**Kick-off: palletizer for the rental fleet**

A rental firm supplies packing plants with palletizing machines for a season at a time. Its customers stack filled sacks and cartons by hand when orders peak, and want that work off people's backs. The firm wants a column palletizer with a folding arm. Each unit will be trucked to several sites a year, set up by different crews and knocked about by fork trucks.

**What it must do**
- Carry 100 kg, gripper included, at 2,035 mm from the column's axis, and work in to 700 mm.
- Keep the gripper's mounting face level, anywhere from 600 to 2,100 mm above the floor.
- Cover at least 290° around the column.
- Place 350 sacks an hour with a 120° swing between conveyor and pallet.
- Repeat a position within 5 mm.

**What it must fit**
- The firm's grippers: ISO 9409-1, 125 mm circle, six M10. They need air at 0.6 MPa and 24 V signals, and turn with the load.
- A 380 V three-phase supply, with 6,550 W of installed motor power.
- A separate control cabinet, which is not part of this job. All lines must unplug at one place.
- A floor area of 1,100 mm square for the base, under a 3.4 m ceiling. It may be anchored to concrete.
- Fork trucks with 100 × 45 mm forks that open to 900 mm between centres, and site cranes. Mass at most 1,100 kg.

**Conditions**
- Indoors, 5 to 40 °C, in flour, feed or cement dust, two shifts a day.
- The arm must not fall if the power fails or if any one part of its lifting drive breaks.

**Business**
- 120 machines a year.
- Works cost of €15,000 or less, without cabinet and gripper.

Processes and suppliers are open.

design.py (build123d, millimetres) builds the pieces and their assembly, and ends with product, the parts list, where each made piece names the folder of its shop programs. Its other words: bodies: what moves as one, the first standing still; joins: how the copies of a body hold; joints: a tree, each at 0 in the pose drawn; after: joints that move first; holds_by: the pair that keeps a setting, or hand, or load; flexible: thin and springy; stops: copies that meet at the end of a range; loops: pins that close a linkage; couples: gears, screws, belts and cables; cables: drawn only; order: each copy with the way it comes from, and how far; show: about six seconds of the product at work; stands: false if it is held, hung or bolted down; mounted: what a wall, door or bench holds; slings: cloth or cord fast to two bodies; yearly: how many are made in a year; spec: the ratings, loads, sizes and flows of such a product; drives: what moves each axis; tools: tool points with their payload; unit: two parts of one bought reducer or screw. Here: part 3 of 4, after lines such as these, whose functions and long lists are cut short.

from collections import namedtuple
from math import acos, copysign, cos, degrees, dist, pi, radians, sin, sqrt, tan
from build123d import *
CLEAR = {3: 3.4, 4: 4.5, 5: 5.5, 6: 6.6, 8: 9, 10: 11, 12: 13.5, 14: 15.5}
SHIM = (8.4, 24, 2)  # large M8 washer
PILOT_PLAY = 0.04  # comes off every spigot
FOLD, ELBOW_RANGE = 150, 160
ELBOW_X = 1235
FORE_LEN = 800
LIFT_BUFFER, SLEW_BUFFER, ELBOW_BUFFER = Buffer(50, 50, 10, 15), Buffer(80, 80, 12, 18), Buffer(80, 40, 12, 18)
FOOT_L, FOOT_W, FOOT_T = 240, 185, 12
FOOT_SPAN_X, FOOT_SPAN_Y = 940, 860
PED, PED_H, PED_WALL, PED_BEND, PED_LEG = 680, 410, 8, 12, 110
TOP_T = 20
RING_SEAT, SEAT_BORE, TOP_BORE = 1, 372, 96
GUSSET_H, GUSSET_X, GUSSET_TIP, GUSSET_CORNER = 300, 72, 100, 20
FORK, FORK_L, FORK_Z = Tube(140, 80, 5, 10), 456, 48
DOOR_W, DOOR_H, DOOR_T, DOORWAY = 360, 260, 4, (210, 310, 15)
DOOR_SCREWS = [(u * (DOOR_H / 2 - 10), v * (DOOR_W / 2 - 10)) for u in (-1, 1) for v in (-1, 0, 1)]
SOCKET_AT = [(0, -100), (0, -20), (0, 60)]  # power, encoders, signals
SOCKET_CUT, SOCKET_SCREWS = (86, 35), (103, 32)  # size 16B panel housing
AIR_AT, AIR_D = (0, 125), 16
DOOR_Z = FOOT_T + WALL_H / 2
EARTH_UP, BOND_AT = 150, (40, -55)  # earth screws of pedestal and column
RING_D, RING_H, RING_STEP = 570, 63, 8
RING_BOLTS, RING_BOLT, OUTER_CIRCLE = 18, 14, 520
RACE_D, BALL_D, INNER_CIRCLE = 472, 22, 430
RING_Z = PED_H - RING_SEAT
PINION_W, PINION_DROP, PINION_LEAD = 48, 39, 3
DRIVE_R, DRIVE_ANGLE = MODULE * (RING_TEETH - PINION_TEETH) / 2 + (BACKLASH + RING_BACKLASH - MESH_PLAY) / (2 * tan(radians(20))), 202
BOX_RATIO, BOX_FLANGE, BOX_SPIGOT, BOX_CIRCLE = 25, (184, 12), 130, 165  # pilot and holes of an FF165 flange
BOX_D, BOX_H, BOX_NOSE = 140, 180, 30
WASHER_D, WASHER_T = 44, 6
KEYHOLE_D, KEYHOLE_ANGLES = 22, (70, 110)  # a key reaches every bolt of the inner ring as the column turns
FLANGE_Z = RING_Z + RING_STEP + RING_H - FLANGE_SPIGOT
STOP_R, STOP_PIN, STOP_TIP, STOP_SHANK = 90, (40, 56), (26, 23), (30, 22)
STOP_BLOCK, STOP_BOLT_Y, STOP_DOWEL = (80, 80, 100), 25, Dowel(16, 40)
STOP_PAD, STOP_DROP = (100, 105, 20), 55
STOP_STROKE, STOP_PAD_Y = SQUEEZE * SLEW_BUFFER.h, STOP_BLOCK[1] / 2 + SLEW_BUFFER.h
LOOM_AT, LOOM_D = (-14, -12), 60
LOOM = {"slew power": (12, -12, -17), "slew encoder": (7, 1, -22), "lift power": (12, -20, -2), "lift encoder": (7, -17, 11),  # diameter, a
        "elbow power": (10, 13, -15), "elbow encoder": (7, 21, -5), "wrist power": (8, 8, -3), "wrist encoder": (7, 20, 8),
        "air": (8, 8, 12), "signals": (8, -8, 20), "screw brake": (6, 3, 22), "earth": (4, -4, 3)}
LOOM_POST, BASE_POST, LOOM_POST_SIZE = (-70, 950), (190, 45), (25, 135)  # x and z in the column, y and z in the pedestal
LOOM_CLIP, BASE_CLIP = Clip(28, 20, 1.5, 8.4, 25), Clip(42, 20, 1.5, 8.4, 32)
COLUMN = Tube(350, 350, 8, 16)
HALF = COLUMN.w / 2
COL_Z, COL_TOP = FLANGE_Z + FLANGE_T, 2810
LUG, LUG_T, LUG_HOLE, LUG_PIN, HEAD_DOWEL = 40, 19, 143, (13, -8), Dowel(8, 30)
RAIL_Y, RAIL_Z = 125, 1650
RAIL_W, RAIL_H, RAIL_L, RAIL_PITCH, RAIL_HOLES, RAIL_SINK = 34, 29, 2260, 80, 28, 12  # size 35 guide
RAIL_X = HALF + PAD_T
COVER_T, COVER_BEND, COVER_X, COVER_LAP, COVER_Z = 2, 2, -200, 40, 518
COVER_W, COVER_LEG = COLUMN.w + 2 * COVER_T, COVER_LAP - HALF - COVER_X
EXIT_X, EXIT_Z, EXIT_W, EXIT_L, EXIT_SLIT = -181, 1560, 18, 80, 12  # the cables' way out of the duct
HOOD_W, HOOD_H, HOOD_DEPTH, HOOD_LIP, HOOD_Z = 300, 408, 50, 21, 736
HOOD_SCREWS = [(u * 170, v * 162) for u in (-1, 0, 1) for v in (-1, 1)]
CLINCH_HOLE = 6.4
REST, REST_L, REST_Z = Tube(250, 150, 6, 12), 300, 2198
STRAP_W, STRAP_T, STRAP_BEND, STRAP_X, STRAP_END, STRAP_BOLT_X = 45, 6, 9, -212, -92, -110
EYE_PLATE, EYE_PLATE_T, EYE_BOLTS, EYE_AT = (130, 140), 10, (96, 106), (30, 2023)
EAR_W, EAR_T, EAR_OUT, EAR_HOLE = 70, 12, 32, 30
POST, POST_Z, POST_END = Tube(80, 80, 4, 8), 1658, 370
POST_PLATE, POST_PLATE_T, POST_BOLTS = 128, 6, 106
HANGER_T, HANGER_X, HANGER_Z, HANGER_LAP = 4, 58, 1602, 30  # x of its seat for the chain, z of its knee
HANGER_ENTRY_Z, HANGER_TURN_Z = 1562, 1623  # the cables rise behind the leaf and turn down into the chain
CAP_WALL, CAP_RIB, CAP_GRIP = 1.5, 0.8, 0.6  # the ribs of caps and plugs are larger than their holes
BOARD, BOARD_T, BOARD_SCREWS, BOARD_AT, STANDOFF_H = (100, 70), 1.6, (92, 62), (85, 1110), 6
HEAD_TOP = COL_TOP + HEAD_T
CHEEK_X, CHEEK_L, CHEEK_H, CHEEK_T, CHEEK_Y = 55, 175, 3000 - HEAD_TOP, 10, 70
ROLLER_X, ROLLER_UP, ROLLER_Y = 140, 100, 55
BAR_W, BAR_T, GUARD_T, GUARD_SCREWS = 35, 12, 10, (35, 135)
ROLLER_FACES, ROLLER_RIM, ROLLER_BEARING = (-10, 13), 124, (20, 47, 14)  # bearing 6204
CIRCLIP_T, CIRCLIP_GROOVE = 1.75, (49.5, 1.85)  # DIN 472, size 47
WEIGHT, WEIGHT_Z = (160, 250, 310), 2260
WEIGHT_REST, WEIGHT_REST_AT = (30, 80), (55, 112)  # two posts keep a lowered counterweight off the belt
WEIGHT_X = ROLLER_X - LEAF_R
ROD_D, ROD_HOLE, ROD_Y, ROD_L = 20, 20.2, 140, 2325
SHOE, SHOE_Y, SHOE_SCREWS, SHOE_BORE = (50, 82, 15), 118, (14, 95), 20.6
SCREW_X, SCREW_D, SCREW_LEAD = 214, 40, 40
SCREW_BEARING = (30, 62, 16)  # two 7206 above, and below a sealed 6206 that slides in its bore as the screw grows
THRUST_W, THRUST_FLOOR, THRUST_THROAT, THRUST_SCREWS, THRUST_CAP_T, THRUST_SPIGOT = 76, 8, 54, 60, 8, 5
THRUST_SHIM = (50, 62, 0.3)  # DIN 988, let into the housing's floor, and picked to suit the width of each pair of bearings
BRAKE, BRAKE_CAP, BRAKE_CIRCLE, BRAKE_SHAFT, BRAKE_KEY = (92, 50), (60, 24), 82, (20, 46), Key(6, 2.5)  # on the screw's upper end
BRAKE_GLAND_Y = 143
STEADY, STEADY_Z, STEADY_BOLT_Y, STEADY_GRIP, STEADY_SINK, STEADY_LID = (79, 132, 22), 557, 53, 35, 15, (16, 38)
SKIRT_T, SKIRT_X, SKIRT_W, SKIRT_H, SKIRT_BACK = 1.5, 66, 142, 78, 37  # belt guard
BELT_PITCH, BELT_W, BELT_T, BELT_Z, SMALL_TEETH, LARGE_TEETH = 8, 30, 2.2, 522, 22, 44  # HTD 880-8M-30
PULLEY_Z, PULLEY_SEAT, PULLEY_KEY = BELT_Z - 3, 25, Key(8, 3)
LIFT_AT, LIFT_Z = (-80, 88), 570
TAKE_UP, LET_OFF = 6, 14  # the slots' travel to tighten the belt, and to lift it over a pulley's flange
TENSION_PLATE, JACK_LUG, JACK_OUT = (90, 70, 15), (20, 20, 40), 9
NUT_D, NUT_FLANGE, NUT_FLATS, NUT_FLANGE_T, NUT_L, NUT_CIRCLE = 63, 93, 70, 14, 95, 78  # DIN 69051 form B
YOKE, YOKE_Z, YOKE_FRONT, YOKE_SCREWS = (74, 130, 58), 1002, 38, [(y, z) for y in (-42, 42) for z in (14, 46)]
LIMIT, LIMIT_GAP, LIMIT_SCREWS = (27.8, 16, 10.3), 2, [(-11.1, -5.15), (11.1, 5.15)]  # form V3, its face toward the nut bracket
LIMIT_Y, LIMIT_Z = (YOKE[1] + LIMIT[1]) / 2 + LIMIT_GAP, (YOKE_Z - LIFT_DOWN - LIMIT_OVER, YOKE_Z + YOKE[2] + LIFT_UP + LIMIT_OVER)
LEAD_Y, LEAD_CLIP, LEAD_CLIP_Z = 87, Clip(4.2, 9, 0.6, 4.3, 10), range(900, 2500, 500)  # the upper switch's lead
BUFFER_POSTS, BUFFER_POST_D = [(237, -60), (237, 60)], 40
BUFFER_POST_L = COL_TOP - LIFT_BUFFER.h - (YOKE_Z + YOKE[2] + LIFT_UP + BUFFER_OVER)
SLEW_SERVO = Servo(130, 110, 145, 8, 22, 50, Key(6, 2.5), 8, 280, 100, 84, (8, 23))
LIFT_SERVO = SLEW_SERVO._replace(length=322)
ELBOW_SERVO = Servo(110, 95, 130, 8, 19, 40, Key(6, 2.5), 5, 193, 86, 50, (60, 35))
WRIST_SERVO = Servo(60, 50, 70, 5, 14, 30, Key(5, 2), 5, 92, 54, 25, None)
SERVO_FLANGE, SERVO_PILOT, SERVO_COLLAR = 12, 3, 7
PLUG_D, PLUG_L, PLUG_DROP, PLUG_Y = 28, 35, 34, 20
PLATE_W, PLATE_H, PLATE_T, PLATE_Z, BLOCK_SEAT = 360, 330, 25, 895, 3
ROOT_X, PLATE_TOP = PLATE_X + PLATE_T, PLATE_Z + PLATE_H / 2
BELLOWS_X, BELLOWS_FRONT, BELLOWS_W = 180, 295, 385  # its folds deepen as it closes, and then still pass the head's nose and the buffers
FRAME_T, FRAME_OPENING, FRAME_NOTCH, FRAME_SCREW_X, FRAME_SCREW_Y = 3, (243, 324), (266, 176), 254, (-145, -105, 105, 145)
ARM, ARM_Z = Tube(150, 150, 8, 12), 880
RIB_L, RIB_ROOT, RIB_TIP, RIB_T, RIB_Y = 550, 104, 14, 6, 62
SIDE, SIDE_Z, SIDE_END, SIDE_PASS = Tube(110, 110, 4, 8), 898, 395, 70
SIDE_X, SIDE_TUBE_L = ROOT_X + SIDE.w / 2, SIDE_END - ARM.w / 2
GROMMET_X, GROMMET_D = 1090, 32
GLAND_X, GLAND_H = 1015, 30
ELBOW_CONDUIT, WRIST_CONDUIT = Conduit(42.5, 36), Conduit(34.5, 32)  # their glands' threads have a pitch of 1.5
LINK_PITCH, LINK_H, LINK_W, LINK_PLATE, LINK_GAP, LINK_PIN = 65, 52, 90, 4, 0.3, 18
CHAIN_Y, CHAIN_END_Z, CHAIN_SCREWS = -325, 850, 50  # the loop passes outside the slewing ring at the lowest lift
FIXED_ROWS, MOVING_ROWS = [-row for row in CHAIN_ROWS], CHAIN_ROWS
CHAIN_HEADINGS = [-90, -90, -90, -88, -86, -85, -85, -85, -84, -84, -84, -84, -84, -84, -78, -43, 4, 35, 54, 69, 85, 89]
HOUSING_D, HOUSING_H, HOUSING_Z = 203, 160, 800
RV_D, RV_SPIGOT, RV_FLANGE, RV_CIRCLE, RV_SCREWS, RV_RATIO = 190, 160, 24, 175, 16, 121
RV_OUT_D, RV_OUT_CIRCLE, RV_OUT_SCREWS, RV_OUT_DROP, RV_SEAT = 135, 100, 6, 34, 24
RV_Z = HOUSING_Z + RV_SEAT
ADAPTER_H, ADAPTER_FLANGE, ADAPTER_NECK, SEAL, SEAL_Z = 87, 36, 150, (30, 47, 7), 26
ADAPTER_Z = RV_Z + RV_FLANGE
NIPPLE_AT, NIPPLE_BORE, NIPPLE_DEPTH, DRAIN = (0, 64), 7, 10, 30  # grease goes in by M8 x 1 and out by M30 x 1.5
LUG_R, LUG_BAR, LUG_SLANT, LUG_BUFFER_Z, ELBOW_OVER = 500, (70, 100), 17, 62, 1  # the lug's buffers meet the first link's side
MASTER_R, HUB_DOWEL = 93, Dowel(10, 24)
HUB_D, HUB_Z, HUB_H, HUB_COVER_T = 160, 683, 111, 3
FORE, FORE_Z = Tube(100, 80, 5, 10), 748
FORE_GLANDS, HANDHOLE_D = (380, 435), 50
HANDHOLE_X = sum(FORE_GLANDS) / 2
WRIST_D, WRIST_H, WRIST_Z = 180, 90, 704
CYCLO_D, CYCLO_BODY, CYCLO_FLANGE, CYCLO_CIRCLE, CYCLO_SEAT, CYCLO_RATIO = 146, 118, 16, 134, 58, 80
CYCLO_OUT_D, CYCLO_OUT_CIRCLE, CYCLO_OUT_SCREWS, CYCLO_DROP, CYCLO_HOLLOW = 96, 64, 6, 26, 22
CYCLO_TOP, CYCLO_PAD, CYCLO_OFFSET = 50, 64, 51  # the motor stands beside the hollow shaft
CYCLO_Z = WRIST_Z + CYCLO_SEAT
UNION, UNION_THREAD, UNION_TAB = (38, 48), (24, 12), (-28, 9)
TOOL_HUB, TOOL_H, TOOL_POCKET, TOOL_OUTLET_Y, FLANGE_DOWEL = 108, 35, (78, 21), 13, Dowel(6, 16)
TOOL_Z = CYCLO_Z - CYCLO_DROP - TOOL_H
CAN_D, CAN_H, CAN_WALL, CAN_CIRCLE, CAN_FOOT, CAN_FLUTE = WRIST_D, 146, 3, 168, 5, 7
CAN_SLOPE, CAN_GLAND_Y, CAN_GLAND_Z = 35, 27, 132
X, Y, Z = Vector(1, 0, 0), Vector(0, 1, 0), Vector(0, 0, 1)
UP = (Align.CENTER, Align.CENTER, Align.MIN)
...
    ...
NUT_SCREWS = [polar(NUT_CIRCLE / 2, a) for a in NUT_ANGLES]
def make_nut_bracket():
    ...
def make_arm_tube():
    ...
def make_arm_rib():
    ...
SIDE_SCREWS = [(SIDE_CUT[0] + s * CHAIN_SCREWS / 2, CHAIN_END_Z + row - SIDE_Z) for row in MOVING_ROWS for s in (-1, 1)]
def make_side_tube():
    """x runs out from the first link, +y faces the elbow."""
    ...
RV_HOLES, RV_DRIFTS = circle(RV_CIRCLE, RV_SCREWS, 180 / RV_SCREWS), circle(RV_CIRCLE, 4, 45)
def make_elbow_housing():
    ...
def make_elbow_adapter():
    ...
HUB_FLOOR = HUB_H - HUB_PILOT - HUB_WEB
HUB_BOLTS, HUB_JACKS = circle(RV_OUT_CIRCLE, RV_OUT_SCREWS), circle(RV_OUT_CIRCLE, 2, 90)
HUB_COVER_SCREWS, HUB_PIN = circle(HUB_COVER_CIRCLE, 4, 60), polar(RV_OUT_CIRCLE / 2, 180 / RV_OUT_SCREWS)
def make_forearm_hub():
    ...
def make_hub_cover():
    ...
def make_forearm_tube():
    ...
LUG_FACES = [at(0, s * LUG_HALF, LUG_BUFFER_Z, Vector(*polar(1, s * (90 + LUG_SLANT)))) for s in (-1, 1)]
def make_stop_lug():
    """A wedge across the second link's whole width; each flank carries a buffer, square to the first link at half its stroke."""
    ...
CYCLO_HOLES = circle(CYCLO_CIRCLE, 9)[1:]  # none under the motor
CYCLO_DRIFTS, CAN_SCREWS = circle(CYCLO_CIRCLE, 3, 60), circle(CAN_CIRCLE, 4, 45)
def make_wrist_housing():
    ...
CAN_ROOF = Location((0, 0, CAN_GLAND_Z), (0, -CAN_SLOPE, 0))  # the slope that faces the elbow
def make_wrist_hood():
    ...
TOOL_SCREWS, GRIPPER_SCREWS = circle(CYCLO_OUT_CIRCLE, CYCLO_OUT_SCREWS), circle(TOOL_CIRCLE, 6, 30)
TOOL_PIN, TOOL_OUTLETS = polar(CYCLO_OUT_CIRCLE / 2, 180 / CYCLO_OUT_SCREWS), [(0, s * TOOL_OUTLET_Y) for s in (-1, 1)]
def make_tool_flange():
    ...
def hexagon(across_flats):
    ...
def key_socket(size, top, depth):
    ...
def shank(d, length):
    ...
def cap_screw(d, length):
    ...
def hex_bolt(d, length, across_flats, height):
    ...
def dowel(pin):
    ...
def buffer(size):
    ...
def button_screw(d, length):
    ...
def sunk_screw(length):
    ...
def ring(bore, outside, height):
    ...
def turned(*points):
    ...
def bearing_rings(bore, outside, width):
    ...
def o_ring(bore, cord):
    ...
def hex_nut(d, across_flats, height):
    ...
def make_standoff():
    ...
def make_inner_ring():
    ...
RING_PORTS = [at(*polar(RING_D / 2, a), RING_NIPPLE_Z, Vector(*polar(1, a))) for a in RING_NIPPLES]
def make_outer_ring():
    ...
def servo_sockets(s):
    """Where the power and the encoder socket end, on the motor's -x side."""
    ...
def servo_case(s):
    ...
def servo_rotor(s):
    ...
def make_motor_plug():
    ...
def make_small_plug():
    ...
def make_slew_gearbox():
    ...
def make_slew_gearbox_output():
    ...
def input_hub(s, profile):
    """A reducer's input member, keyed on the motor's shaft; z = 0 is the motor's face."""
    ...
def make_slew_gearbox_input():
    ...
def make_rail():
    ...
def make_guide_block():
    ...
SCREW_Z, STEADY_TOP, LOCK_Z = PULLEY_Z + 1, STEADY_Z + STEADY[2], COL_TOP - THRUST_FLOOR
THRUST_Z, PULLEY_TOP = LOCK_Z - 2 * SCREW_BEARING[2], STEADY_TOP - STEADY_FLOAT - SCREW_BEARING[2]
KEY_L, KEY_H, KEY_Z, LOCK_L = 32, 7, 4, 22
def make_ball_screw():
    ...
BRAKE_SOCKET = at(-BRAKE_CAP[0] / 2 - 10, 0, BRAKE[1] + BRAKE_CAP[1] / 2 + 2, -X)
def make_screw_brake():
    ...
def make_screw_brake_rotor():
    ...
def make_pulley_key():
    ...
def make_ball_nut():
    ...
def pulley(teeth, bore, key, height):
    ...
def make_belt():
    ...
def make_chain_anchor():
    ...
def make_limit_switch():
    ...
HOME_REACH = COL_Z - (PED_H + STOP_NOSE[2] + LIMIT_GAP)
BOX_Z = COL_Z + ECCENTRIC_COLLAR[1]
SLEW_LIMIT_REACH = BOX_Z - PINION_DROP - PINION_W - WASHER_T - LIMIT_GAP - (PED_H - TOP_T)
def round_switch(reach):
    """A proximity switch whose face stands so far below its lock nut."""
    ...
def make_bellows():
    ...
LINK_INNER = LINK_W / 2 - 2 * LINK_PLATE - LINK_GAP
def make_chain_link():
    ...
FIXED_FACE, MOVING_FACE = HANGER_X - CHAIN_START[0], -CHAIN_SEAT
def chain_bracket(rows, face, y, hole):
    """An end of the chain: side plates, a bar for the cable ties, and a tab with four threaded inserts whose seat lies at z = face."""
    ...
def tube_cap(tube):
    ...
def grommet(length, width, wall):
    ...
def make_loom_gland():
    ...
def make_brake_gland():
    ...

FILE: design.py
def conduit_gland(size):
    with BuildPart() as gland:
        Cylinder(size.thread / 2, 10, align=DOWN)
        extrude(hexagon(size.d + 6), 7)
        Cylinder(size.d / 2 + 2.5, GLAND_H, align=UP)
        Hole(size.thread / 2 - 3.5)
        with Locations((0, 0, GLAND_H)):
            Hole(size.d / 2 + 0.25, GLAND_H - 8)
    return gland.part


def hole_cap(d, depth):
    bore = d - 2 - 2 * CAP_WALL
    with BuildPart() as cap:
        Cylinder(d / 2 + 2, CAP_WALL, align=UP)
        revolve(ring_section(bore, d - 2, -depth, 0), Axis.Z)
        for z in (-depth / 4, -depth / 2):
            revolve(ring_section(bore, d + CAP_GRIP, z, z + CAP_RIB), Axis.Z)
    return cap.part


def cable_clip(clip):
    """A P-clip: its screw stands on the origin, and the cable runs along x."""
    outside = clip.d / 2 + clip.t
    with BuildPart() as band:
        with BuildSketch(Plane.YZ):
            with Locations((-clip.hole, 0)):
                Rectangle(clip.hole + clip.offset, 2 * clip.t, align=Align.MIN)
            with Locations((clip.offset, outside)):
                Circle(outside)
                Circle(clip.d / 2, mode=Mode.SUBTRACT)
        extrude(amount=clip.width / 2, both=True)
        Hole(clip.hole / 2)
    return band.part


def make_circlip():
    with BuildPart() as clip:
        Cylinder(CIRCLIP_GROOVE[0] / 2, CIRCLIP_T, align=UP)
        Hole(20.5)
        Box(CIRCLIP_GROOVE[0], 12, CIRCLIP_T, align=(Align.MIN, Align.CENTER, Align.MIN), mode=Mode.SUBTRACT)
    return clip.part


def make_grease_nipple():
    with BuildPart() as nipple:
        revolve(half_section([(0, -5.5), (4, -5.5), (4, 0), (2.5, 3), (2.5, 6), (3.25, 7.5), (2.2, 10), (0, 10)]), Axis.Z)
        extrude(hexagon(9), 3)
    return nipple.part


def make_drain_plug():
    with BuildPart() as plug:
        revolve(half_section([(0, 4), (18, 4), (18, 0), (DRAIN / 2, 0), *shank(DRAIN, 16)]), Axis.Z)
        key_socket(17, 4, 7.5)
    return plug.part


def make_panel_socket():
    with BuildPart() as socket:
        with BuildSketch():
            RectangleRounded(113, 43, 4)
        extrude(amount=5)
        with BuildSketch():
            RectangleRounded(93, 43, 4)
        extrude(amount=29)
        with Locations((0, 0, 29)):
            Box(84, 34, 12, align=DOWN, mode=Mode.SUBTRACT)
        Box(SOCKET_CUT[0] - 3, SOCKET_CUT[1] - 2, 14, align=DOWN)
        with Locations(corners(*SOCKET_SCREWS)):
            Hole(CLEAR[4] / 2)
    return socket.part


def bulkhead(bore):
    with BuildPart() as fitting:
        Cylinder(AIR_D / 2, 14, align=DOWN)
        extrude(hexagon(19), 6)
        Cylinder(7, 18, align=UP)
        with Locations((0, 0, 18)):
            Hole(bore / 2, 40 if bore < 8 else 10)
    return fitting.part


def make_earth_lug():
    with BuildPart() as lug:
        Cylinder(6, 1, align=UP)
        with Locations((0, 8, 0)):
            Box(5, 16, 1, align=UP)
        with Locations((0, 15, 0)):
            Box(5, 10, 5, align=UP)
        Hole(3.2)
    return lug.part


RV_TOP, RV_GROOVE, FACE_RING = RV_FLANGE + 12, 7, (68, 2)


def make_elbow_reducer():
    spigot = RV_SPIGOT / 2 - PILOT_PLAY / 2
    with BuildPart() as case:
        revolve(half_section([(RV_OUT_D / 2 + 0.1, -RV_SEAT), (spigot, -RV_SEAT), (spigot, 0), (RV_D / 2, 0), (RV_D / 2, RV_FLANGE), (spigot, RV_FLANGE), (spigot, RV_TOP), (RV_OUT_D / 2 + 0.1, RV_TOP)]), Axis.Z)
        revolve(ring_section(RV_OUT_D, RV_OUT_D + 12.2, -0.1, RV_FLANGE + 0.1), Axis.Z, mode=Mode.SUBTRACT)
        revolve(ring_section(RV_SPIGOT - 3.2, RV_D, RV_FLANGE + RV_GROOVE - 1.4, RV_FLANGE + RV_GROOVE + 1.4), Axis.Z, mode=Mode.SUBTRACT)
        with Locations(RV_HOLES):
            Hole(CLEAR[8] / 2)
    return case.part

def make_elbow_reducer_output():
    face = RV_OUT_D / 2 - PILOT_PLAY / 2
    with BuildPart() as output:
        revolve(half_section([(14, -RV_OUT_DROP), (face, -RV_OUT_DROP), (face, 0), (face + 6, 0), (face + 6, RV_FLANGE), (face, RV_FLANGE), (face, RV_TOP), (14, RV_TOP)]), Axis.Z)
        revolve(ring_section(FACE_RING[0] - 0.8, FACE_RING[0] + 4.8, -RV_OUT_DROP, 1.6 - RV_OUT_DROP), Axis.Z, mode=Mode.SUBTRACT)
        with Locations([(x, y, RV_TOP) for x, y in circle(72, 3)]):  # crankshafts with their spur gears
            Cylinder(8, 12, align=UP)
            with Locations((0, 0, 2)):
                Cylinder(29, 8, align=UP)
        with Locations([(x, y, -RV_OUT_DROP) for x, y in circle(RV_OUT_CIRCLE, RV_OUT_SCREWS, FOLD)]):
            Hole(14 / 2, 25)
        with Locations(Rot(0, 0, FOLD) * Pos(*HUB_PIN, -RV_OUT_DROP)):
            Hole(HUB_DOWEL.d / 2, HUB_DOWEL.length / 2)
    return output.part


def make_elbow_input_gear():
    end = RV_TOP - RV_FLANGE - ADAPTER_H
    with BuildPart() as gear:
        add(input_hub(ELBOW_SERVO, [(0, end), (6.5, end), (6.5, end + 13), (SEAL[0] / 2 - 2, end + 13), (SEAL[0] / 2, end + 14), (SEAL[0] / 2, -SERVO_COLLAR), (0, -SERVO_COLLAR)]))
        Hole(CLEAR[5] / 2)
    return gear.part


CYCLO_GEAR = 11  # radius of the input gear
CYCLO_CARRIER = CYCLO_OFFSET - CYCLO_GEAR - 0.5
CYCLO_MOTOR_SCREWS = [(CYCLO_OFFSET + x, y) for x, y in motor_screws(WRIST_SERVO)]


def make_wrist_reducer():
    body, out = CYCLO_BODY / 2 - PILOT_PLAY / 2, CYCLO_OUT_D / 2 + 0.1
    with BuildPart() as case:
        revolve(half_section([(0, -22), (body, -22), (body, 0), (CYCLO_D / 2, 0), (CYCLO_D / 2, CYCLO_FLANGE), (body, CYCLO_FLANGE), (body, CYCLO_TOP), (0, CYCLO_TOP)]), Axis.Z)
        with BuildSketch(Plane.XY.offset(CYCLO_PAD)) as pad:
            with Locations((CYCLO_OFFSET, 0)):
                Rectangle(WRIST_SERVO.frame, WRIST_SERVO.frame)
            chamfer(pad.vertices(), 3.5)
        extrude(amount=-28)
        with Locations((CYCLO_OFFSET, 0, CYCLO_PAD)):
            Cylinder(18, CYCLO_PAD - CYCLO_FLANGE, align=DOWN)
            CounterBoreHole(13.5, WRIST_SERVO.spigot / 2, SERVO_PILOT + 1, WRIST_SERVO.shaft_len + 11)
        revolve(half_section([(0, -22), (out, -22), (out, -0.1), (out + 6, -0.1), (out + 6, CYCLO_FLANGE + 0.1), (CYCLO_CARRIER + 0.5, CYCLO_FLANGE + 0.1),
                              (CYCLO_CARRIER + 0.5, 41), (16.1, 41), (16.1, CYCLO_TOP), (0, CYCLO_TOP)]), Axis.Z, mode=Mode.SUBTRACT)
        with Locations(CYCLO_HOLES):
            Hole(CLEAR[6] / 2, CYCLO_FLANGE + 1)
        with Locations([(x, y, CYCLO_PAD) for x, y in CYCLO_MOTOR_SCREWS]):
            Hole(WRIST_SERVO.screw / 2, 12)
        with Locations((UNION_TAB[0], 0, CYCLO_TOP)):
            Hole(4 / 2, 8)
    return case.part


def make_wrist_reducer_output():
    face, hollow, (thread_d, thread_l) = CYCLO_OUT_D / 2 - PILOT_PLAY / 2, CYCLO_HOLLOW / 2, UNION_THREAD
    with BuildPart() as output:
        revolve(half_section([(24, -CYCLO_DROP), (face, -CYCLO_DROP), (face, 0), (face + 6, 0), (face + 6, CYCLO_FLANGE), (CYCLO_CARRIER, CYCLO_FLANGE), (CYCLO_CARRIER, 40), (16, 40),
                              (16, CYCLO_TOP), (thread_d / 2, CYCLO_TOP), (thread_d / 2, CYCLO_TOP - thread_l - 3), (hollow, CYCLO_TOP - thread_l - 3), (hollow, 18), (24, 5)]), Axis.Z)
        with Locations([(x, y, -CYCLO_DROP) for x, y in TOOL_SCREWS]):
            Hole(8 / 2, 14)
        with Locations((*TOOL_PIN, -CYCLO_DROP)):
            Hole(FLANGE_DOWEL.d / 2, FLANGE_DOWEL.length / 2)
    return output.part


def make_wrist_input_gear():
    end = -WRIST_SERVO.shaft_len - 5
    with BuildPart() as gear:
        add(input_hub(WRIST_SERVO, [(0, end), (CYCLO_GEAR, end), (CYCLO_GEAR, end + 12), (13, end + 12), (13, -SERVO_COLLAR), (0, -SERVO_COLLAR)]))
        Hole(CLEAR[5] / 2)
    return gear.part


def make_rotary_union():
    """Its tab is screwed to the reducer's case; air comes in on the axis, the signals beside it."""
    (d, h), (tab_x, tab_h) = UNION, UNION_TAB
    with BuildPart() as case:
        revolve(half_section([(10.1, 7), (d / 2, 7), (d / 2, h), (7, h), (7, h + 8), (3, h + 8), (3, h - 7.9), (10.1, h - 7.9)]), Axis.Z)
        with Locations((tab_x, 0)):
            Box(2 * (-tab_x - d / 2 + 2), 14, tab_h, align=UP)
            Hole(CLEAR[4] / 2)
    return case.part


def make_rotary_union_shaft():
    d, length = UNION_THREAD
    return turned((3, -length), (d / 2, -length), (d / 2, 0), (15, 0), (15, 6), (10, 6), (10, UNION[1] - 8), (3, UNION[1] - 8))


# ---------------------------------------------------------------- places

FORE_AT = Location((ELBOW_X, 0, 0), (0, 0, FOLD))
WRIST_AT = FORE_AT * Pos(FORE_LEN, 0, 0)
DOOR_AT = at(-PED / 2, 0, DOOR_Z, -X)
EARTHS = [at(PED_WALL - PED / 2, 0, DOOR_Z + EARTH_UP, X), Pos(*BOND_AT, COL_Z)]
STOP_AT, STOP_BLOCK_AT = Pos(-STOP_R, 0, PED_H), Pos(-STOP_R, 0, PED_H - TONGUE_H)
STOP_PADS = [at(-STOP_R, s * STOP_PAD_Y, PED_H - TOP_T, Y * s, X * s) for s in (-1, 1)]
LOOM_POSTS = [at(PED_WALL - PED / 2, *BASE_POST, X, Y), at(LOOM_POST[0], HALF - COLUMN.wall, LOOM_POST[1], -Y, -Z)]
BASE_CLIP_AT, LOOM_CLIP_AT = (place * Pos(0, 0, LOOM_POST_SIZE[1]) for place in LOOM_POSTS)
GEARBOX_AT = Pos(*DRIVE_AT, BOX_Z)
PINION_AT = GEARBOX_AT * Rot(0, 0, DRIVE_ANGLE)
SLEW_MOTOR_AT = GEARBOX_AT * Location((0, 0, BOX_H), (0, 0, 180))
LIFT_MOTOR_AT = Pos(*LIFT_AT, LIFT_Z)
ELBOW_MOTOR_AT = Pos(ELBOW_X, 0, ADAPTER_Z + ADAPTER_H)
CYCLO_AT = WRIST_AT * Pos(0, 0, CYCLO_Z)
WRIST_MOTOR_AT = CYCLO_AT * Location((CYCLO_OFFSET, 0, CYCLO_PAD), (0, 0, -90))
UNION_AT = CYCLO_AT * Pos(0, 0, CYCLO_TOP)
LUG_AT = FORE_AT * Pos(LUG_R, 0, FORE_Z + FORE.h / 2)
BRAKE_AT = Pos(SCREW_X, 0, HEAD_TOP)
JACK_X = TENSION_AT[0] + TENSION_PLATE[0] / 2  # of the screw's tip
JACK_LUG_X = JACK_X + LET_OFF + 4
CAN_AT = WRIST_AT * Pos(0, 0, WRIST_Z + WRIST_H)
BOARD_PLACE = at(-HALF - STANDOFF_H, *BOARD_AT, -X, Y)
SERVOS = ((SLEW_MOTOR_AT, SLEW_SERVO), (LIFT_MOTOR_AT, LIFT_SERVO), (ELBOW_MOTOR_AT, ELBOW_SERVO), (WRIST_MOTOR_AT, WRIST_SERVO))
PLUGS = [place * socket for place, servo in SERVOS for socket in servo_sockets(servo)]
ELBOW_GLANDS = [at(GLAND_X, 0, ARM_Z + ARM.h / 2), FORE_AT * Pos(FORE_GLANDS[0], 0, FORE_Z + FORE.h / 2)]
WRIST_GLANDS = [FORE_AT * Pos(FORE_GLANDS[1], 0, FORE_Z + FORE.h / 2), CAN_AT * CAN_ROOF * Pos(0, CAN_GLAND_Y)]
OUTLETS = [WRIST_AT * at(x, y, TOOL_Z + TOOL_POCKET[1], -Z) for x, y in TOOL_OUTLETS]
AIR_PORTS = [DOOR_AT * Pos(*AIR_AT, DOOR_T), OUTLETS[0]]
ROLLER_Z = HEAD_TOP + ROLLER_UP
ROLLERS = [at(ROLLER_X, s * ROLLER_Y, ROLLER_Z, Y * s) for s in (-1, 1)]
LINKS = [Location((x, CHAIN_Y, z), (0, -heading, 0)) for (x, z), heading in zip([PINS[0], *PINS], [-90, *CHAIN_HEADINGS, 90])]
HANGER_AT = at(HANGER_X + HANGER_T, CHAIN_Y, HANGER_Z, -X, -Y)
WEIGHT_TOP = WEIGHT_Z + WEIGHT[2]
SHOES = [at(WEIGHT_X, s * ROD_Y, z, up, X * s * up.Z) for z, up in ((WEIGHT_TOP, Z), (WEIGHT_Z, -Z)) for s in (-1, 1)]
WASHERS = [PINION_AT * at(0, 0, -PINION_DROP - PINION_W, -Z), at(*LIFT_AT, PULLEY_Z, -Z), at(SCREW_X, 0, PULLEY_Z, -Z)]
GUARD_X = CHEEK_X + CHEEK_L + BAR_W
SIDES = (-1, 1)


def spread(places, shape):
    return [shape.moved(place) for place in places]


def on(place, points, z=0, up=Z):
    return [place * at(x, y, z, up) for x, y in points]


def wall_screws(size, where, grip):
    """The column's threads of one size that `where` picks, each with a head grip above the wall."""
    return [at(*(Vector(p) + out * grip), out) for d, p, out in COLUMN_THREADS if d == size and where(Vector(p))]


if __name__ == "__main__":
    thrust_inner, thrust_outer = bearing_rings(*SCREW_BEARING)
    roller_inner, roller_outer = bearing_rings(*ROLLER_BEARING)
    thrust_places = [Pos(SCREW_X, 0, THRUST_Z + k * SCREW_BEARING[2]) for k in range(2)]
    roller_places = [place * Pos(0, 0, -ROLLER_BEARING[2] / 2) for place in ROLLERS]
    home = Location()
    assembly = Compound(children=[
        *spread([at(u * (FOOT_SPAN_X - FOOT_L) / 2, v * (FOOT_SPAN_Y - FOOT_W) / 2, FOOT_T * (u != v), Z * u * v, X * u) for u in SIDES for v in SIDES], make_foot()),  # Foot
        at(PED / 2, 0, DOOR_Z, -X) * make_pedestal_front(),  # Pedestal front-1
        at(-PED / 2, 0, DOOR_Z, X) * make_pedestal_rear(),  # Pedestal rear-1
        *spread([at(0, s * PED / 2, DOOR_Z, Y * -s, X) for s in SIDES], make_pedestal_side()),  # Pedestal side
        Pos(0, 0, PED_H - TOP_T) * make_pedestal_top(),  # Pedestal top-1
        *spread([at(u * GUSSET_X - v * PED_WALL / 2, v * (PED / 2 - PED_WALL), PED_H - TOP_T, X * v, Y * -v) for u in SIDES for v in SIDES], make_pedestal_gusset()),  # Pedestal gusset
        *spread([Pos(0, s * (PED + FORK.w) / 2, FORK_Z) for s in SIDES], make_fork_pocket()),  # Fork pocket
        DOOR_AT * make_door(),  # Door-1
        *spread(on(DOOR_AT, DOOR_SCREWS, DOOR_T), button_screw(6, 12)),  # Door screw
        *spread(on(DOOR_AT, SOCKET_AT, DOOR_T), make_panel_socket()),  # Panel socket
        *spread(on(DOOR_AT, SOCKET_HOLES, DOOR_T + 5), cap_screw(4, 10)),  # Socket screw
        *spread(AIR_PORTS, bulkhead(6)),  # Air bulkhead
        OUTLETS[1] * bulkhead(10),  # Tool socket-1
        DOOR_AT * Pos(*AIR_AT, -5) * hex_nut(AIR_D, 19, 5),  # Bulkhead nut-1
        *spread(EARTHS, make_earth_lug()),  # Earth lug
        *spread([place * Pos(0, 0, 1) for place in EARTHS], ring(6.4, 11, 0.7)),  # Earth washer
        *spread([place * Pos(0, 0, 1.7) for place in EARTHS], cap_screw(6, 8)),  # Earth screw
        Pos(0, 0, PED_H) * grommet(TOP_BORE, TOP_BORE, TOP_T),  # Pedestal grommet-1
        Pos(0, 0, RING_Z) * make_inner_ring(),  # Inner ring-1
        *spread(on(home, circle(INNER_CIRCLE, RING_BOLTS), RING_Z + RING_H - RING_BOLT - 1), cap_screw(14, 65)),  # Inner ring bolt
        *spread(STOP_PADS, make_stop_pad()),  # Stop pad
        *spread([place * at(0, STOP_DROP, 0, -Z) for place in STOP_PADS], buffer(SLEW_BUFFER)),  # Slew buffer
        STOP_AT * make_slew_stop(),  # Slew stop-1
        STOP_BLOCK_AT * make_stop_block(),  # Stop block-1
        STOP_BLOCK_AT * Pos(0, 0, -STOP_DOWEL.length / 2) * dowel(STOP_DOWEL),  # Stop dowel-1
        *spread(on(STOP_BLOCK_AT, STOP_BOLTS, -STOP_BLOCK[2], -Z), cap_screw(12, 120)),  # Stop screw
        *spread(on(home, SLEW_LIMITS, PED_H - TOP_T, -Z), round_switch(SLEW_LIMIT_REACH)),  # Slew limit switch
        *spread(LOOM_POSTS, make_loom_post()),  # Loom post
        BASE_CLIP_AT * cable_clip(BASE_CLIP),  # Pedestal clip-1
        LOOM_CLIP_AT * cable_clip(LOOM_CLIP),  # Loom clip-1
        *spread([place * end for place in LOOM_POSTS for end in (Pos(0, 0, LOOM_POST_SIZE[1] + 2 * LOOM_CLIP.t), at(0, 0, -PED_WALL, -Z))], cap_screw(8, 16)),  # Loom screw

        Pos(0, 0, RING_Z + RING_STEP) * make_outer_ring(),  # Outer ring-1
        Pos(0, 0, FLANGE_Z) * make_column_flange(),  # Column flange-1
        Pos(STOP_R, 0, FLANGE_Z) * make_stop_pin(),  # Stop pin-1
        *spread([Pos(WEIGHT_X + s * WEIGHT_REST_AT[0], s * WEIGHT_REST_AT[1], COL_Z) for s in SIDES], make_weight_rest()),  # Weight rest
        *spread(on(home, OUTER_BOLTS, COL_Z), hex_bolt(RING_BOLT, 45, 21, 8.8)),  # Outer ring bolt
        *spread(on(home, KEYHOLES, COL_Z), hole_cap(KEYHOLE_D, 12)),  # Keyhole cap
        Pos(*LOOM_AT, COL_Z) * make_loom_gland(),  # Loom gland-1
        *spread(on(home, LOOM_SCREWS, COL_Z + 6), cap_screw(5, 16)),  # Gland screw
        Pos(*HOME_AT, COL_Z) * round_switch(HOME_REACH),  # Home switch-1
        *spread(on(home, BUFFERS, COL_Z) + on(home, BUFFER_POSTS, COL_TOP - BUFFER_POST_L, -Z), buffer(LIFT_BUFFER)),  # Buffer
        *spread(on(home, BUFFER_POSTS, COL_TOP, -Z), make_buffer_post()),  # Buffer post
        *spread(on(home, BUFFER_POSTS, HEAD_TOP), cap_screw(8, 30)),  # Buffer post screw
        Pos(0, 0, COL_Z) * make_column(),  # Column-1
        *spread([at(HALF, s * RAIL_Y, RAIL_Z, X, Z * -s) for s in SIDES], make_rail_pad()),  # Rail pad
        *spread([Rot(0, 0, a) * Pos(LUG_HOLE, LUG_HOLE, COL_TOP - LUG_T) for a in range(0, 360, 90)], make_corner_lug()),  # Corner lug
        *spread([at(RAIL_X, s * RAIL_Y, RAIL_Z, X) for s in SIDES], make_rail()),  # Rail
        *spread([at(RAIL_X + RAIL_H - RAIL_SINK, s * RAIL_Y, RAIL_Z + z, X) for s in SIDES for z in RAIL_SCREWS], cap_screw(8, 30)),  # Rail screw
        Location((*ECCENTRIC_AT, COL_Z), (0, 0, DRIVE_ANGLE)) * make_eccentric_ring(),  # Eccentric ring-1
        GEARBOX_AT * make_slew_gearbox(),  # Slew gearbox-1
        *spread(on(home, BOX_SCREWS, BOX_Z + BOX_FLANGE[1]), cap_screw(10, 35)),  # Gearbox screw
        PINION_AT * make_slew_gearbox_output(),  # Slew gearbox output-1
        PINION_AT * Pos(0, 0, -PINION_DROP - PINION_W) * make_slew_pinion(),  # Slew pinion-1
        SLEW_MOTOR_AT * make_slew_gearbox_input(),  # Slew gearbox input-1
        SLEW_MOTOR_AT * servo_case(SLEW_SERVO),  # Slew motor-1
        SLEW_MOTOR_AT * servo_rotor(SLEW_SERVO),  # Slew rotor-1
        LIFT_MOTOR_AT * Rot(0, 0, 180) * make_lift_motor_bracket(),  # Lift motor bracket-1
        LIFT_MOTOR_AT * servo_case(LIFT_SERVO),  # Lift motor-1
        LIFT_MOTOR_AT * servo_rotor(LIFT_SERVO),  # Lift rotor-1
        *spread([p for place, servo in SERVOS[:3] for p in on(place, motor_screws(servo), SERVO_FLANGE)], cap_screw(8, 25)),  # Motor screw
        *spread(PLUGS[:6], make_motor_plug()),  # Motor plug
        at(TENSION_AT[0], HALF, TENSION_AT[1], Y, X) * make_tension_plate(),  # Tension plate-1
        *spread([at(x, HALF + TENSION_PLATE[2], z, Y) for x, z in TENSION_SCREWS], cap_screw(10, 35)),  # Tension screw
        Pos(JACK_LUG_X, HALF, TENSION_AT[1]) * make_jack_lug(),  # Jack lug-1
        at(JACK_X + 50, HALF + JACK_OUT, TENSION_AT[1], X) * hex_bolt(8, 50, 13, 5.3),  # Jack screw-1
        at(JACK_LUG_X + JACK_LUG[0], HALF + JACK_OUT, TENSION_AT[1], X) * hex_nut(8, 13, 6.8),  # Jack nut-1
        Pos(*LIFT_AT, PULLEY_Z) * pulley(SMALL_TEETH, LIFT_SERVO.shaft + 0.02, LIFT_SERVO.key, LIFT_Z - SERVO_COLLAR - PULLEY_Z),  # Motor pulley-1
        Pos(SCREW_X, 0, PULLEY_Z) * pulley(LARGE_TEETH, PULLEY_SEAT, PULLEY_KEY, PULLEY_TOP - PULLEY_Z),  # Screw pulley-1
        Pos(SCREW_X + PULLEY_SEAT / 2 + PULLEY_KEY.over, 0, SCREW_Z + KEY_Z) * make_pulley_key(),  # Pulley key-1
        at(SCREW_X, 0, BELT_Z, Z, Vector(LIFT_AT[0] - SCREW_X, LIFT_AT[1])) * make_belt(),  # Belt-1
        *spread(WASHERS, make_end_washer()),  # End washer
        *spread([place * Pos(0, 0, WASHER_T) for place in WASHERS], sunk_screw(20)),  # End screw
        Pos(SCREW_X, 0, SCREW_Z) * make_ball_screw(),  # Ball screw-1
        Pos(SCREW_X, 0, STEADY_Z) * make_foot_bearing_block(),  # Foot bearing block-1
        Pos(SCREW_X, 0, PULLEY_TOP) * thrust_inner,  # Foot bearing inner-1
        Pos(SCREW_X, 0, PULLEY_TOP) * thrust_outer,  # Foot bearing outer-1
        *spread(wall_screws(8, lambda p: p.X == HALF, 0), ring(*SHIM)),  # Shim
        *spread(wall_screws(8, lambda p: p.X == HALF, SHIM[2] + STEADY_GRIP), cap_screw(8, 45)),  # Foot block screw
        at(SCREW_X, 0, STEADY_TOP + SKIRT_T, -Z) * make_belt_guard(),  # Belt guard-1
        *spread(on(Pos(SCREW_X, 0), LID_SCREWS, STEADY_TOP + SKIRT_T), button_screw(5, 10)),  # Belt guard screw
        *spread([at(HALF, LIMIT_Y, z, X) for z in LIMIT_Z], make_limit_switch()),  # Limit switch
        *spread(wall_screws(3, lambda p: p.X == HALF, LIMIT[2]), cap_screw(3, 16)),  # Switch screw
        *spread([at(HALF, LEAD_Y - LEAD_CLIP.offset, z, X, -Z) for z in LEAD_CLIP_Z], cable_clip(LEAD_CLIP)),  # Lead clip
        *spread(wall_screws(4, lambda p: True, 2 * LEAD_CLIP.t), cap_screw(4, 8)),  # Clip screw
        Pos(0, 0, COL_TOP) * make_head_plate(),  # Head plate-1
        *spread(on(home, HEAD_SCREWS, HEAD_TOP), cap_screw(12, 40)),  # Head screw
        *spread(on(home, HEAD_PINS, COL_TOP - HEAD_DOWEL.length / 2), dowel(HEAD_DOWEL)),  # Head dowel
        *spread([at(CHEEK_X, y, HEAD_TOP, -Y, X) for y in (-CHEEK_Y, CHEEK_Y + CHEEK_T)], make_cheek()),  # Cheek
        at(SCREW_X, 0, COL_TOP, -Z) * make_thrust_housing(),  # Thrust housing-1
        Pos(SCREW_X, 0, LOCK_Z) * ring(*THRUST_SHIM),  # Thrust shim-1
        *spread(thrust_places, thrust_inner),  # Thrust bearing inner
        *spread(thrust_places, thrust_outer),  # Thrust bearing outer
        at(SCREW_X, 0, THRUST_Z, -Z) * make_thrust_cap(),  # Thrust cap-1
        *spread(on(home, THRUST_HOLES, THRUST_Z - THRUST_CAP_T, -Z), cap_screw(8, 65)),  # Thrust screw
        Pos(SCREW_X, 0, LOCK_Z) * turned((15, 0), (20, 0), (20, 2), (24, 2), (24, 20), (15, 20)),  # Lock nut-1
        BRAKE_AT * make_screw_brake(),  # Screw brake-1
        BRAKE_AT * make_screw_brake_rotor(),  # Screw brake rotor-1
        *spread(on(BRAKE_AT, BRAKE_HOLES, BRAKE[1]), cap_screw(5, 60)),  # Brake screw
        BRAKE_AT * BRAKE_SOCKET * make_small_plug(),  # Brake plug-1
        Pos(DUCT_X, BRAKE_GLAND_Y, HEAD_TOP) * make_brake_gland(),  # Brake gland-1
        at(ROLLER_X, 0, ROLLER_Z, Y) * make_roller_axle(),  # Roller axle-1
        *spread(ROLLERS, make_chain_roller()),  # Chain roller
        *spread(roller_places, roller_inner),  # Roller bearing inner
        *spread(roller_places, roller_outer),  # Roller bearing outer
        *spread([place * Pos(0, 0, CIRCLIP_Z) for place in ROLLERS], make_circlip()),  # Circlip
        *spread([place * Pos(0, 0, ROLLER_BEARING[2] / 2) for place in ROLLERS], make_roller_spacer()),  # Roller spacer
        *spread([at(ROLLER_X, s * (CHEEK_Y + CHEEK_T), ROLLER_Z, Y * s) for s in SIDES], ring(13, 37, 3)),  # Axle washer
        *spread([at(ROLLER_X, s * (CHEEK_Y + CHEEK_T + 3), ROLLER_Z, Y * s) for s in SIDES], cap_screw(12, 30)),  # Axle screw
        *spread([at(CHEEK_X + x, 0, HEAD_TOP + z, Y) for x, z in TIES], make_tie_bar()),  # Tie bar
        *spread([at(CHEEK_X + x, s * (CHEEK_Y + CHEEK_T), HEAD_TOP + z, Y * s) for x, z in TIES for s in SIDES], cap_screw(6, 20)),  # Tie screw
        *spread([at(GUARD_X - BAR_W, s * (CHEEK_Y + CHEEK_T / 2), HEAD_TOP, X) for s in SIDES], make_guard_bar()),  # Guard bar
        at(GUARD_X, 0, HEAD_TOP, X) * make_head_guard(),  # Head guard-1
        *spread(on(at(GUARD_X, 0, HEAD_TOP, X), GUARD_HOLES, GUARD_T), cap_screw(5, 55)),  # Guard screw
        *spread(on(home, ROD_AT, COL_TOP), make_guide_rod()),  # Guide rod
        *spread(on(home, ROD_AT, HEAD_TOP), cap_screw(8, 30)),  # Rod screw
        Pos(WEIGHT_X, 0, WEIGHT_Z) * make_counterweight(),  # Counterweight-1
        *spread(SHOES, make_guide_shoe()),  # Guide shoe
        *spread([p for place in SHOES for p in on(place, SHOE_BOLTS, SHOE[2])], ring(*SHIM)),  # Shoe washer
        *spread([p for place in SHOES for p in on(place, SHOE_BOLTS, SHOE[2] + SHIM[2])], cap_screw(8, 30)),  # Shoe screw
        *spread(on(home, LEAF_HOLES[:2], WEIGHT_TOP) + on(home, LEAF_HOLES[2:], YOKE_Z + YOKE[2]), make_chain_anchor()),  # Chain anchor
        *spread(wall_screws(3, lambda p: p.X == -HALF, 0), make_standoff()),  # Standoff
        BOARD_PLACE * make_sensor_board(),  # Sensor board-1
        *spread(on(BOARD_PLACE, corners(*BOARD_SCREWS), BOARD_T), cap_screw(3, 6)),  # Board screw
        at(COVER_X, 0, COVER_Z, X) * make_rear_cover(),  # Rear cover-1
        at(COVER_X, 0, REST_Z, X) * make_upper_cover(),  # Upper cover-1

        *spread(wall_screws(6, lambda p: True, COVER_T), cap_screw(6, 8)),  # Cover screw
        *spread(on(at(COVER_X, 0, COVER_Z, X), CLINCH_AT, COVER_T), turned((2.5, -0.9), (CLINCH_HOLE / 2, -0.9), (CLINCH_HOLE / 2, 0), (4.35, 0), (4.35, 2), (2.5, 2))),  # Clinch nut
        at(EXIT_X, -COVER_W / 2, EXIT_Z, -Y) * grommet(EXIT_L, EXIT_W, COVER_T),  # Duct grommet-1
        at(COVER_X - HOOD_DEPTH, 0, HOOD_Z, X) * make_motor_hood(),  # Motor hood-1
        *spread(on(at(COVER_X, 0, HOOD_Z, -X), HOOD_SCREWS, COVER_T), button_screw(5, 8)),  # Hood screw
        at(STRAP_X, 0, REST_Z, X) * make_rest_strap(),  # Rest strap-1
        Location((STRAP_X - REST.w / 2, 0, REST_Z), (0, 0, 90)) * make_rest_tube(),  # Rest tube-1
        *spread(wall_screws(8, lambda p: p.Z == REST_Z, 0), ring(*SHIM)),  # Strap washer
        *spread(wall_screws(8, lambda p: p.Z == REST_Z, SHIM[2] + STRAP_T), cap_screw(8, 16)),  # Strap screw
        *spread([at(EYE_AT[0], s * HALF, EYE_AT[1], Y * s, X) for s in SIDES], make_lifting_plate()),  # Lifting plate
        *spread([at(EYE_AT[0] + s * EAR_T / 2, s * (HALF + EYE_PLATE_T), EYE_AT[1], X * -s) for s in SIDES], make_lifting_ear()),  # Lifting ear
        *spread(wall_screws(8, lambda p: abs(p.Z - EYE_AT[1]) < EYE_BOLTS[1], EYE_PLATE_T), cap_screw(8, 20)),  # Lifting screw
        at(0, -HALF, POST_Z, -Y) * make_post_plate(),  # Post plate-1
        *spread(wall_screws(8, lambda p: abs(p.Z - POST_Z) < POST_BOLTS, POST_PLATE_T), cap_screw(8, 16)),  # Post screw
        Location((0, -HALF - POST_PLATE_T, POST_Z), (0, 0, -90)) * make_chain_post(),  # Chain post-1
        at(0, -POST_END, POST_Z, -Y) * tube_cap(POST),  # Post cap-1
        HANGER_AT * make_chain_hanger(),  # Chain hanger-1
        *spread([Pos(BELLOWS_X, 0, z) for z in (HEAD_TOP, PLATE_TOP)], make_bellows_frame()),  # Bellows frame
        *spread(on(home, FRAME_SCREWS, HEAD_TOP + FRAME_T) + on(home, FRAME_SCREWS, PLATE_TOP + FRAME_T), button_screw(5, 12)),  # Frame screw
        Pos(BELLOWS_X, 0, PLATE_TOP + FRAME_T) * make_bellows(),  # Bellows-1

        LINKS[0] * chain_bracket(FIXED_ROWS, FIXED_FACE, LINK_W / 2 - LINK_PLATE, LINK_PIN),  # Fixed chain end-1
        *spread(LINKS[1:-1], make_chain_link()),  # Chain link
        LINKS[-1] * chain_bracket(MOVING_ROWS, MOVING_FACE, LINK_INNER, LINK_PIN + 0.3),  # Moving chain end-1
        *spread([at(x, CHAIN_Y + s * LINK_INNER, z, Y * s) for x, z in PINS for s in SIDES], turned((0, 0), (LINK_PIN / 2, 0), (LINK_PIN / 2, 8.5), (LINK_PIN / 2 - 1, 9.3), (0, 9.3))),  # Chain pin
        *spread(on(HANGER_AT, HANGER_SCREWS, 0, -Z) + [at(ROOT_X + SIDE.w, -ARM.w / 2 - y, SIDE_Z + z, X) for y, z in SIDE_SCREWS], button_screw(6, 12)),  # Chain screw

        *spread([at(RAIL_X, y, PLATE_Z + z, X, Z * -z) for y, z in BLOCKS], make_guide_block()),  # Guide block
        at(ROOT_X, 0, PLATE_Z, -X, -Y) * make_carriage_plate(),  # Carriage plate-1
        *spread([at(ROOT_X, y, PLATE_Z + z, X) for y, z in BLOCK_HOLES], cap_screw(8, 30)),  # Block screw
        Pos(SCREW_X, 0, YOKE_Z) * make_ball_nut(),  # Ball nut-1
        Pos(SCREW_X, 0, YOKE_Z) * make_nut_bracket(),  # Nut bracket-1
        *spread(on(Pos(SCREW_X, 0), NUT_SCREWS, YOKE_Z - NUT_FLANGE_T, -Z), cap_screw(8, 25)),  # Nut screw
        *spread([at(ROOT_X, y, PLATE_Z + z, X) for y, z in YOKE_HOLES], cap_screw(8, 25)),  # Bracket screw
        Pos(ROOT_X, 0, ARM_Z) * make_arm_tube(),  # Arm tube-1
        *spread([at(ROOT_X, s * RIB_Y + RIB_T / 2, ARM_Z + ARM.h / 2, -Y, X) for s in SIDES], make_arm_rib()),  # Arm rib
        Location((SIDE_X, -ARM.w / 2, SIDE_Z), (0, 0, -90)) * make_side_tube(),  # Side tube-1
        at(SIDE_X, -SIDE_END, SIDE_Z, -Y) * tube_cap(SIDE),  # Side cap-1
        Pos(GROMMET_X, 0, ARM_Z + ARM.h / 2) * grommet(GROMMET_D, GROMMET_D, ARM.wall),  # Arm grommet-1
        *spread(ELBOW_GLANDS, conduit_gland(ELBOW_CONDUIT)),  # Large gland
        Pos(ELBOW_X, 0, HOUSING_Z) * make_elbow_housing(),  # Elbow housing-1
        Pos(ELBOW_X, 0, RV_Z) * make_elbow_reducer(),  # Elbow reducer-1
        Pos(ELBOW_X, 0, ADAPTER_Z + RV_GROOVE) * o_ring(RV_SPIGOT - 3.5, 2),  # Case O-ring-1
        Pos(ELBOW_X, 0, ADAPTER_Z) * make_elbow_adapter(),  # Elbow adapter-1
        Pos(ELBOW_X, 0, ADAPTER_Z + SEAL_Z + 1) * ring(*SEAL),  # Lip seal-1
        *spread([ELBOW_MOTOR_AT * Pos(*NIPPLE_AT), Pos(*MESH_NIPPLE_AT, COL_Z), *[Pos(0, 0, RING_Z + RING_STEP) * p for p in RING_PORTS]], make_grease_nipple()),  # Grease nipple
        *spread(on(Pos(ELBOW_X, 0), RV_HOLES, ADAPTER_Z + ADAPTER_FLANGE), cap_screw(8, 80)),  # Reducer screw
        ELBOW_MOTOR_AT * servo_case(ELBOW_SERVO),  # Elbow motor-1
        ELBOW_MOTOR_AT * servo_rotor(ELBOW_SERVO),  # Elbow rotor-1
        ELBOW_MOTOR_AT * make_elbow_input_gear(),  # Elbow input gear-1
        at(ELBOW_X, 0, RV_Z + RV_TOP, -Z) * cap_screw(5, 45),  # Input gear screw-1

        Pos(ELBOW_X, 0, RV_Z) * make_elbow_reducer_output(),  # Elbow reducer output-1
        Pos(ELBOW_X, 0, RV_Z - RV_OUT_DROP + 0.8) * o_ring(*FACE_RING),  # Hub O-ring-1
        FORE_AT * Pos(0, 0, HUB_Z) * make_forearm_hub(),  # Forearm hub-1
        *spread(on(FORE_AT, HUB_BOLTS, HUB_Z + HUB_FLOOR, -Z), cap_screw(14, 40)),  # Hub screw
        FORE_AT * Pos(*HUB_PIN, RV_Z - RV_OUT_DROP - HUB_DOWEL.length / 2) * dowel(HUB_DOWEL),  # Hub dowel-1
        FORE_AT * at(0, 0, HUB_Z + HUB_FLOOR, -Z) * make_drain_plug(),  # Drain plug-1
        FORE_AT * Pos(0, 0, HUB_Z - HUB_COVER_T) * make_hub_cover(),  # Hub cover-1
        *spread(on(FORE_AT, HUB_COVER_SCREWS, HUB_Z - HUB_COVER_T, -Z), button_screw(5, 12)),  # Hub cover screw
        FORE_AT * Pos(0, 0, FORE_Z) * make_forearm_tube(),  # Forearm tube-1
        FORE_AT * at(HANDHOLE_X, 0, FORE_Z - FORE.h / 2, -Z) * hole_cap(HANDHOLE_D, 8),  # Handhole cap-1
        *spread(WRIST_GLANDS, conduit_gland(WRIST_CONDUIT)),  # Small gland
        LUG_AT * make_stop_lug(),  # Stop lug-1
        *spread([LUG_AT * face for face in LUG_FACES], buffer(ELBOW_BUFFER)),  # Elbow buffer
        WRIST_AT * Pos(0, 0, WRIST_Z) * make_wrist_housing(),  # Wrist housing-1
        CYCLO_AT * make_wrist_reducer(),  # Wrist reducer-1
        *spread(on(CYCLO_AT, CYCLO_HOLES, CYCLO_FLANGE), cap_screw(6, 35)),  # Wrist reducer screw
        UNION_AT * make_rotary_union(),  # Rotary union-1
        UNION_AT * make_rotary_union_shaft(),  # Rotary union shaft-1
        UNION_AT * Pos(UNION_TAB[0], 0, UNION_TAB[1]) * cap_screw(4, 16),  # Union screw-1
        WRIST_MOTOR_AT * servo_case(WRIST_SERVO),  # Wrist motor-1
        *spread(on(WRIST_MOTOR_AT, motor_screws(WRIST_SERVO), SERVO_FLANGE / 2), cap_screw(5, 14)),  # Wrist motor screw
        *spread(PLUGS[6:], make_small_plug()),  # Wrist plug
        WRIST_MOTOR_AT * servo_rotor(WRIST_SERVO),  # Wrist rotor-1
        WRIST_MOTOR_AT * make_wrist_input_gear(),  # Wrist input gear-1
        WRIST_MOTOR_AT * at(0, 0, -WRIST_SERVO.shaft_len - 5, -Z) * cap_screw(5, 14),  # Wrist gear screw-1
        CAN_AT * make_wrist_hood(),  # Wrist hood-1
        *spread(on(CAN_AT, CAN_SCREWS, CAN_FOOT), cap_screw(4, 12)),  # Wrist hood screw
        WRIST_GLANDS[1] * Pos(0, 0, -CAN_WALL - 6) * hex_nut(WRIST_CONDUIT.thread, 41, 6),  # Gland nut-1
        CYCLO_AT * make_wrist_reducer_output(),  # Wrist reducer output-1
        WRIST_AT * Pos(0, 0, TOOL_Z) * make_tool_flange(),  # Tool flange-1
        *spread(on(WRIST_AT, TOOL_SCREWS, TOOL_Z + TOOL_POCKET[1], -Z), cap_screw(8, 25)),  # Tool flange screw
        CYCLO_AT * Pos(*TOOL_PIN, -CYCLO_DROP - FLANGE_DOWEL.length / 2) * dowel(FLANGE_DOWEL),  # Flange dowel-1
    ])


# ---------------------------------------------------------------- cable ways

def bent(body, bends, radius):
    """A cable's points along straight runs that are joined by bends of one radius."""
    p = [Vector(b) for b in bends]
    ways = [(b - a).normalized() for a, b in zip(p, p[1:])]
    points = [(p[0], ways[0])]
    for corner, before, after in zip(p[1:], ways, ways[1:]):
        cut = radius * tan(radians(before.get_angle(after)) / 2)
        points += [(corner - before * cut, before), (corner + after * cut, after)]
    return [[body, tuple(point), tuple(way)] for point, way in [*points, (p[-1], ways[-1])]]


def port(body, place, z, way=1, side=(0, 0)):
    """A point on the axis of a gland or plug, or beside it."""
    return [body, tuple((place * Pos(0, 0, z)).position + side), tuple(Plane(place).z_dir * way)]


def plug_mouth(k):
    return (PLUGS[k] * Pos(-PLUG_DROP, 0, PLUG_L)).position


def clip_eye(place, clip):
    return (place * Pos(0, clip.offset, clip.d / 2 + clip.t)).position


def bend_radius(name):
    return max(3 * LOOM[name][0], 24)


LOOM_TURN, LOOM_PACKED = (130, 255), 0.7  # the far corner of the slack turn; the lines lie closer there than in the gland


def from_door(start, name):
    """From a socket through the pedestal's clip, in a slack turn, and up the slew axis to the column's gland."""
    _, u, v = LOOM[name]
    eye, up, inward = clip_eye(BASE_CLIP_AT, BASE_CLIP), LOOM_PACKED * u, LOOM_PACKED * v
    (right, back), left, z = (far - inward for far in LOOM_TURN), eye.X + inward, eye.Z + up
    turn = [start, (-295, *start[1:]), (left, start[1], z), (left, back, z), (right, back, z), (right, inward, z), (up, inward, z), (up, inward, 330)]
    return bent("pedestal", turn, 40), (LOOM_AT[0] + u, LOOM_AT[1] + v, FLANGE_Z - 10)


def socket_pin(socket, row):
    return -PED / 2 - DOOR_T + 14, SOCKET_AT[socket][1], DOOR_Z + 15 * row


def to_plug(start, name, k, over):
    """A motor cable that ends in the column's foot."""
    below, (x, y, z) = from_door(start, name)
    mouth = plug_mouth(k)
    way = [(x, y, z), *[(x if u is None else u, y if v is None else v, w) for u, v, w in over], (mouth.X, mouth.Y, over[-1][2] + 60), mouth]
    return cable(LOOM[name][0], below + bent("column", way, bend_radius(name)))


LOOM_TOP = 1005


def to_window(start, name, lane):
    """From the door up through the column's clip, to the top of its window."""
    below, (x, y, z) = from_door(start, name)
    eye = clip_eye(LOOM_CLIP_AT, LOOM_CLIP) + lane
    clear = eye.Y - 17  # of the lift motor
    return below, [(x, y, z), (x, y, 530), (eye.X, clear, 660), (eye.X, clear, 850), (eye.X, eye.Y, eye.Z - 25), (eye.X, eye.Y, LOOM_TOP)]


CLIP_LANES = circle(18, 6)


def to_carriage(k):
    """From the column's foot up the rear duct, through the drag chain and the side tube into the first link."""
    y, duct_y, exit_z = CHAIN_Y + 12 * (k - 2.5), -100 + 12 * k, EXIT_Z + 12 * (k - 2.5)
    u, v = polar(18, 60 * k)
    column = [(DUCT_X, duct_y, LOOM_TOP), (DUCT_X, duct_y, exit_z), (EXIT_X, -150, exit_z), (EXIT_X, -200, exit_z), (-80, y, HANGER_ENTRY_Z),
              (CHAIN_START[0], y, HANGER_TURN_Z), (CHAIN_START[0], y, CHAIN_START[1] - 12)]
    chain = [[f"link {n + 1}", ((a[0] + b[0]) / 2, y, (a[1] + b[1]) / 2), (b[0] - a[0], 0, b[1] - a[1])] for n, (a, b) in enumerate(zip(PINS, PINS[1:]))]
    carriage = [(CHAIN_END[0], y, CHAIN_END[1] + 10), (CHAIN_END[0], y, SIDE_Z + 30 + v), (SIDE_X + u, -140, SIDE_Z + v), (SIDE_X + u, 8 * (k - 2.5), SIDE_Z + v), (600, 8 * (k - 2.5), ARM_Z - 30)]
    return column, chain, carriage


def arm_line(start, name, k, tail, beyond=(), **more):
    below, rise = to_window(start, name, CLIP_LANES[k])
    column, chain, carriage = to_carriage(k)
    return cable(LOOM[name][0], [*below, *bent("column", rise + column, 30), *chain, *bent("carriage", carriage + tail, 30), *beyond], **more)


def to_elbow(k, y):
    mouth = plug_mouth(k)
    return [(GROMMET_X, y, ARM_Z - 30), (GROMMET_X, y, 975), (mouth.X, mouth.Y, mouth.Z - 20), mouth]


# The thick conduit's loop is long enough to pass round the elbow motor when the second link folds to the other side.
ELBOW_LOOP = [(980, 10, 1070), (840, 55, 1115), (730, 180, 1115), (645, 365, 1105), (730, 500, 1045), (825, 480, 980), (900, 240, 925)]
WRIST_ARCH = [(845, 235, 965), (778, 262, 1040), (675, 300, 1065), (590, 340, 1025)]


def conduit(body, glands, points, side=(0, 0), depth=8):
    """From a gland on a body to one on the second link, with which the free length swings."""
    first, last = port(body, glands[0], GLAND_H + 5, 1, side), port("forearm", glands[1], GLAND_H + 5, -1, side)
    p = [Vector(first[1]), *[Vector(point) + side for point in points], Vector(last[1])]
    free = [["forearm", tuple(b), tuple(((b - a).normalized() + (c - b).normalized()).normalized())] for a, b, c in zip(p, p[1:], p[2:])]
    return [port(body, glands[0], depth, 1, side), first, *free, last, port("forearm", glands[1], depth, -1, side)]


WRIST_LANES = corners(8.2, 8.2)


def under_gland(lane):
    u, v = WRIST_LANES[lane]
    return [(GLAND_X + u, v, ARM_Z - 30), (GLAND_X + u, v, 940)]
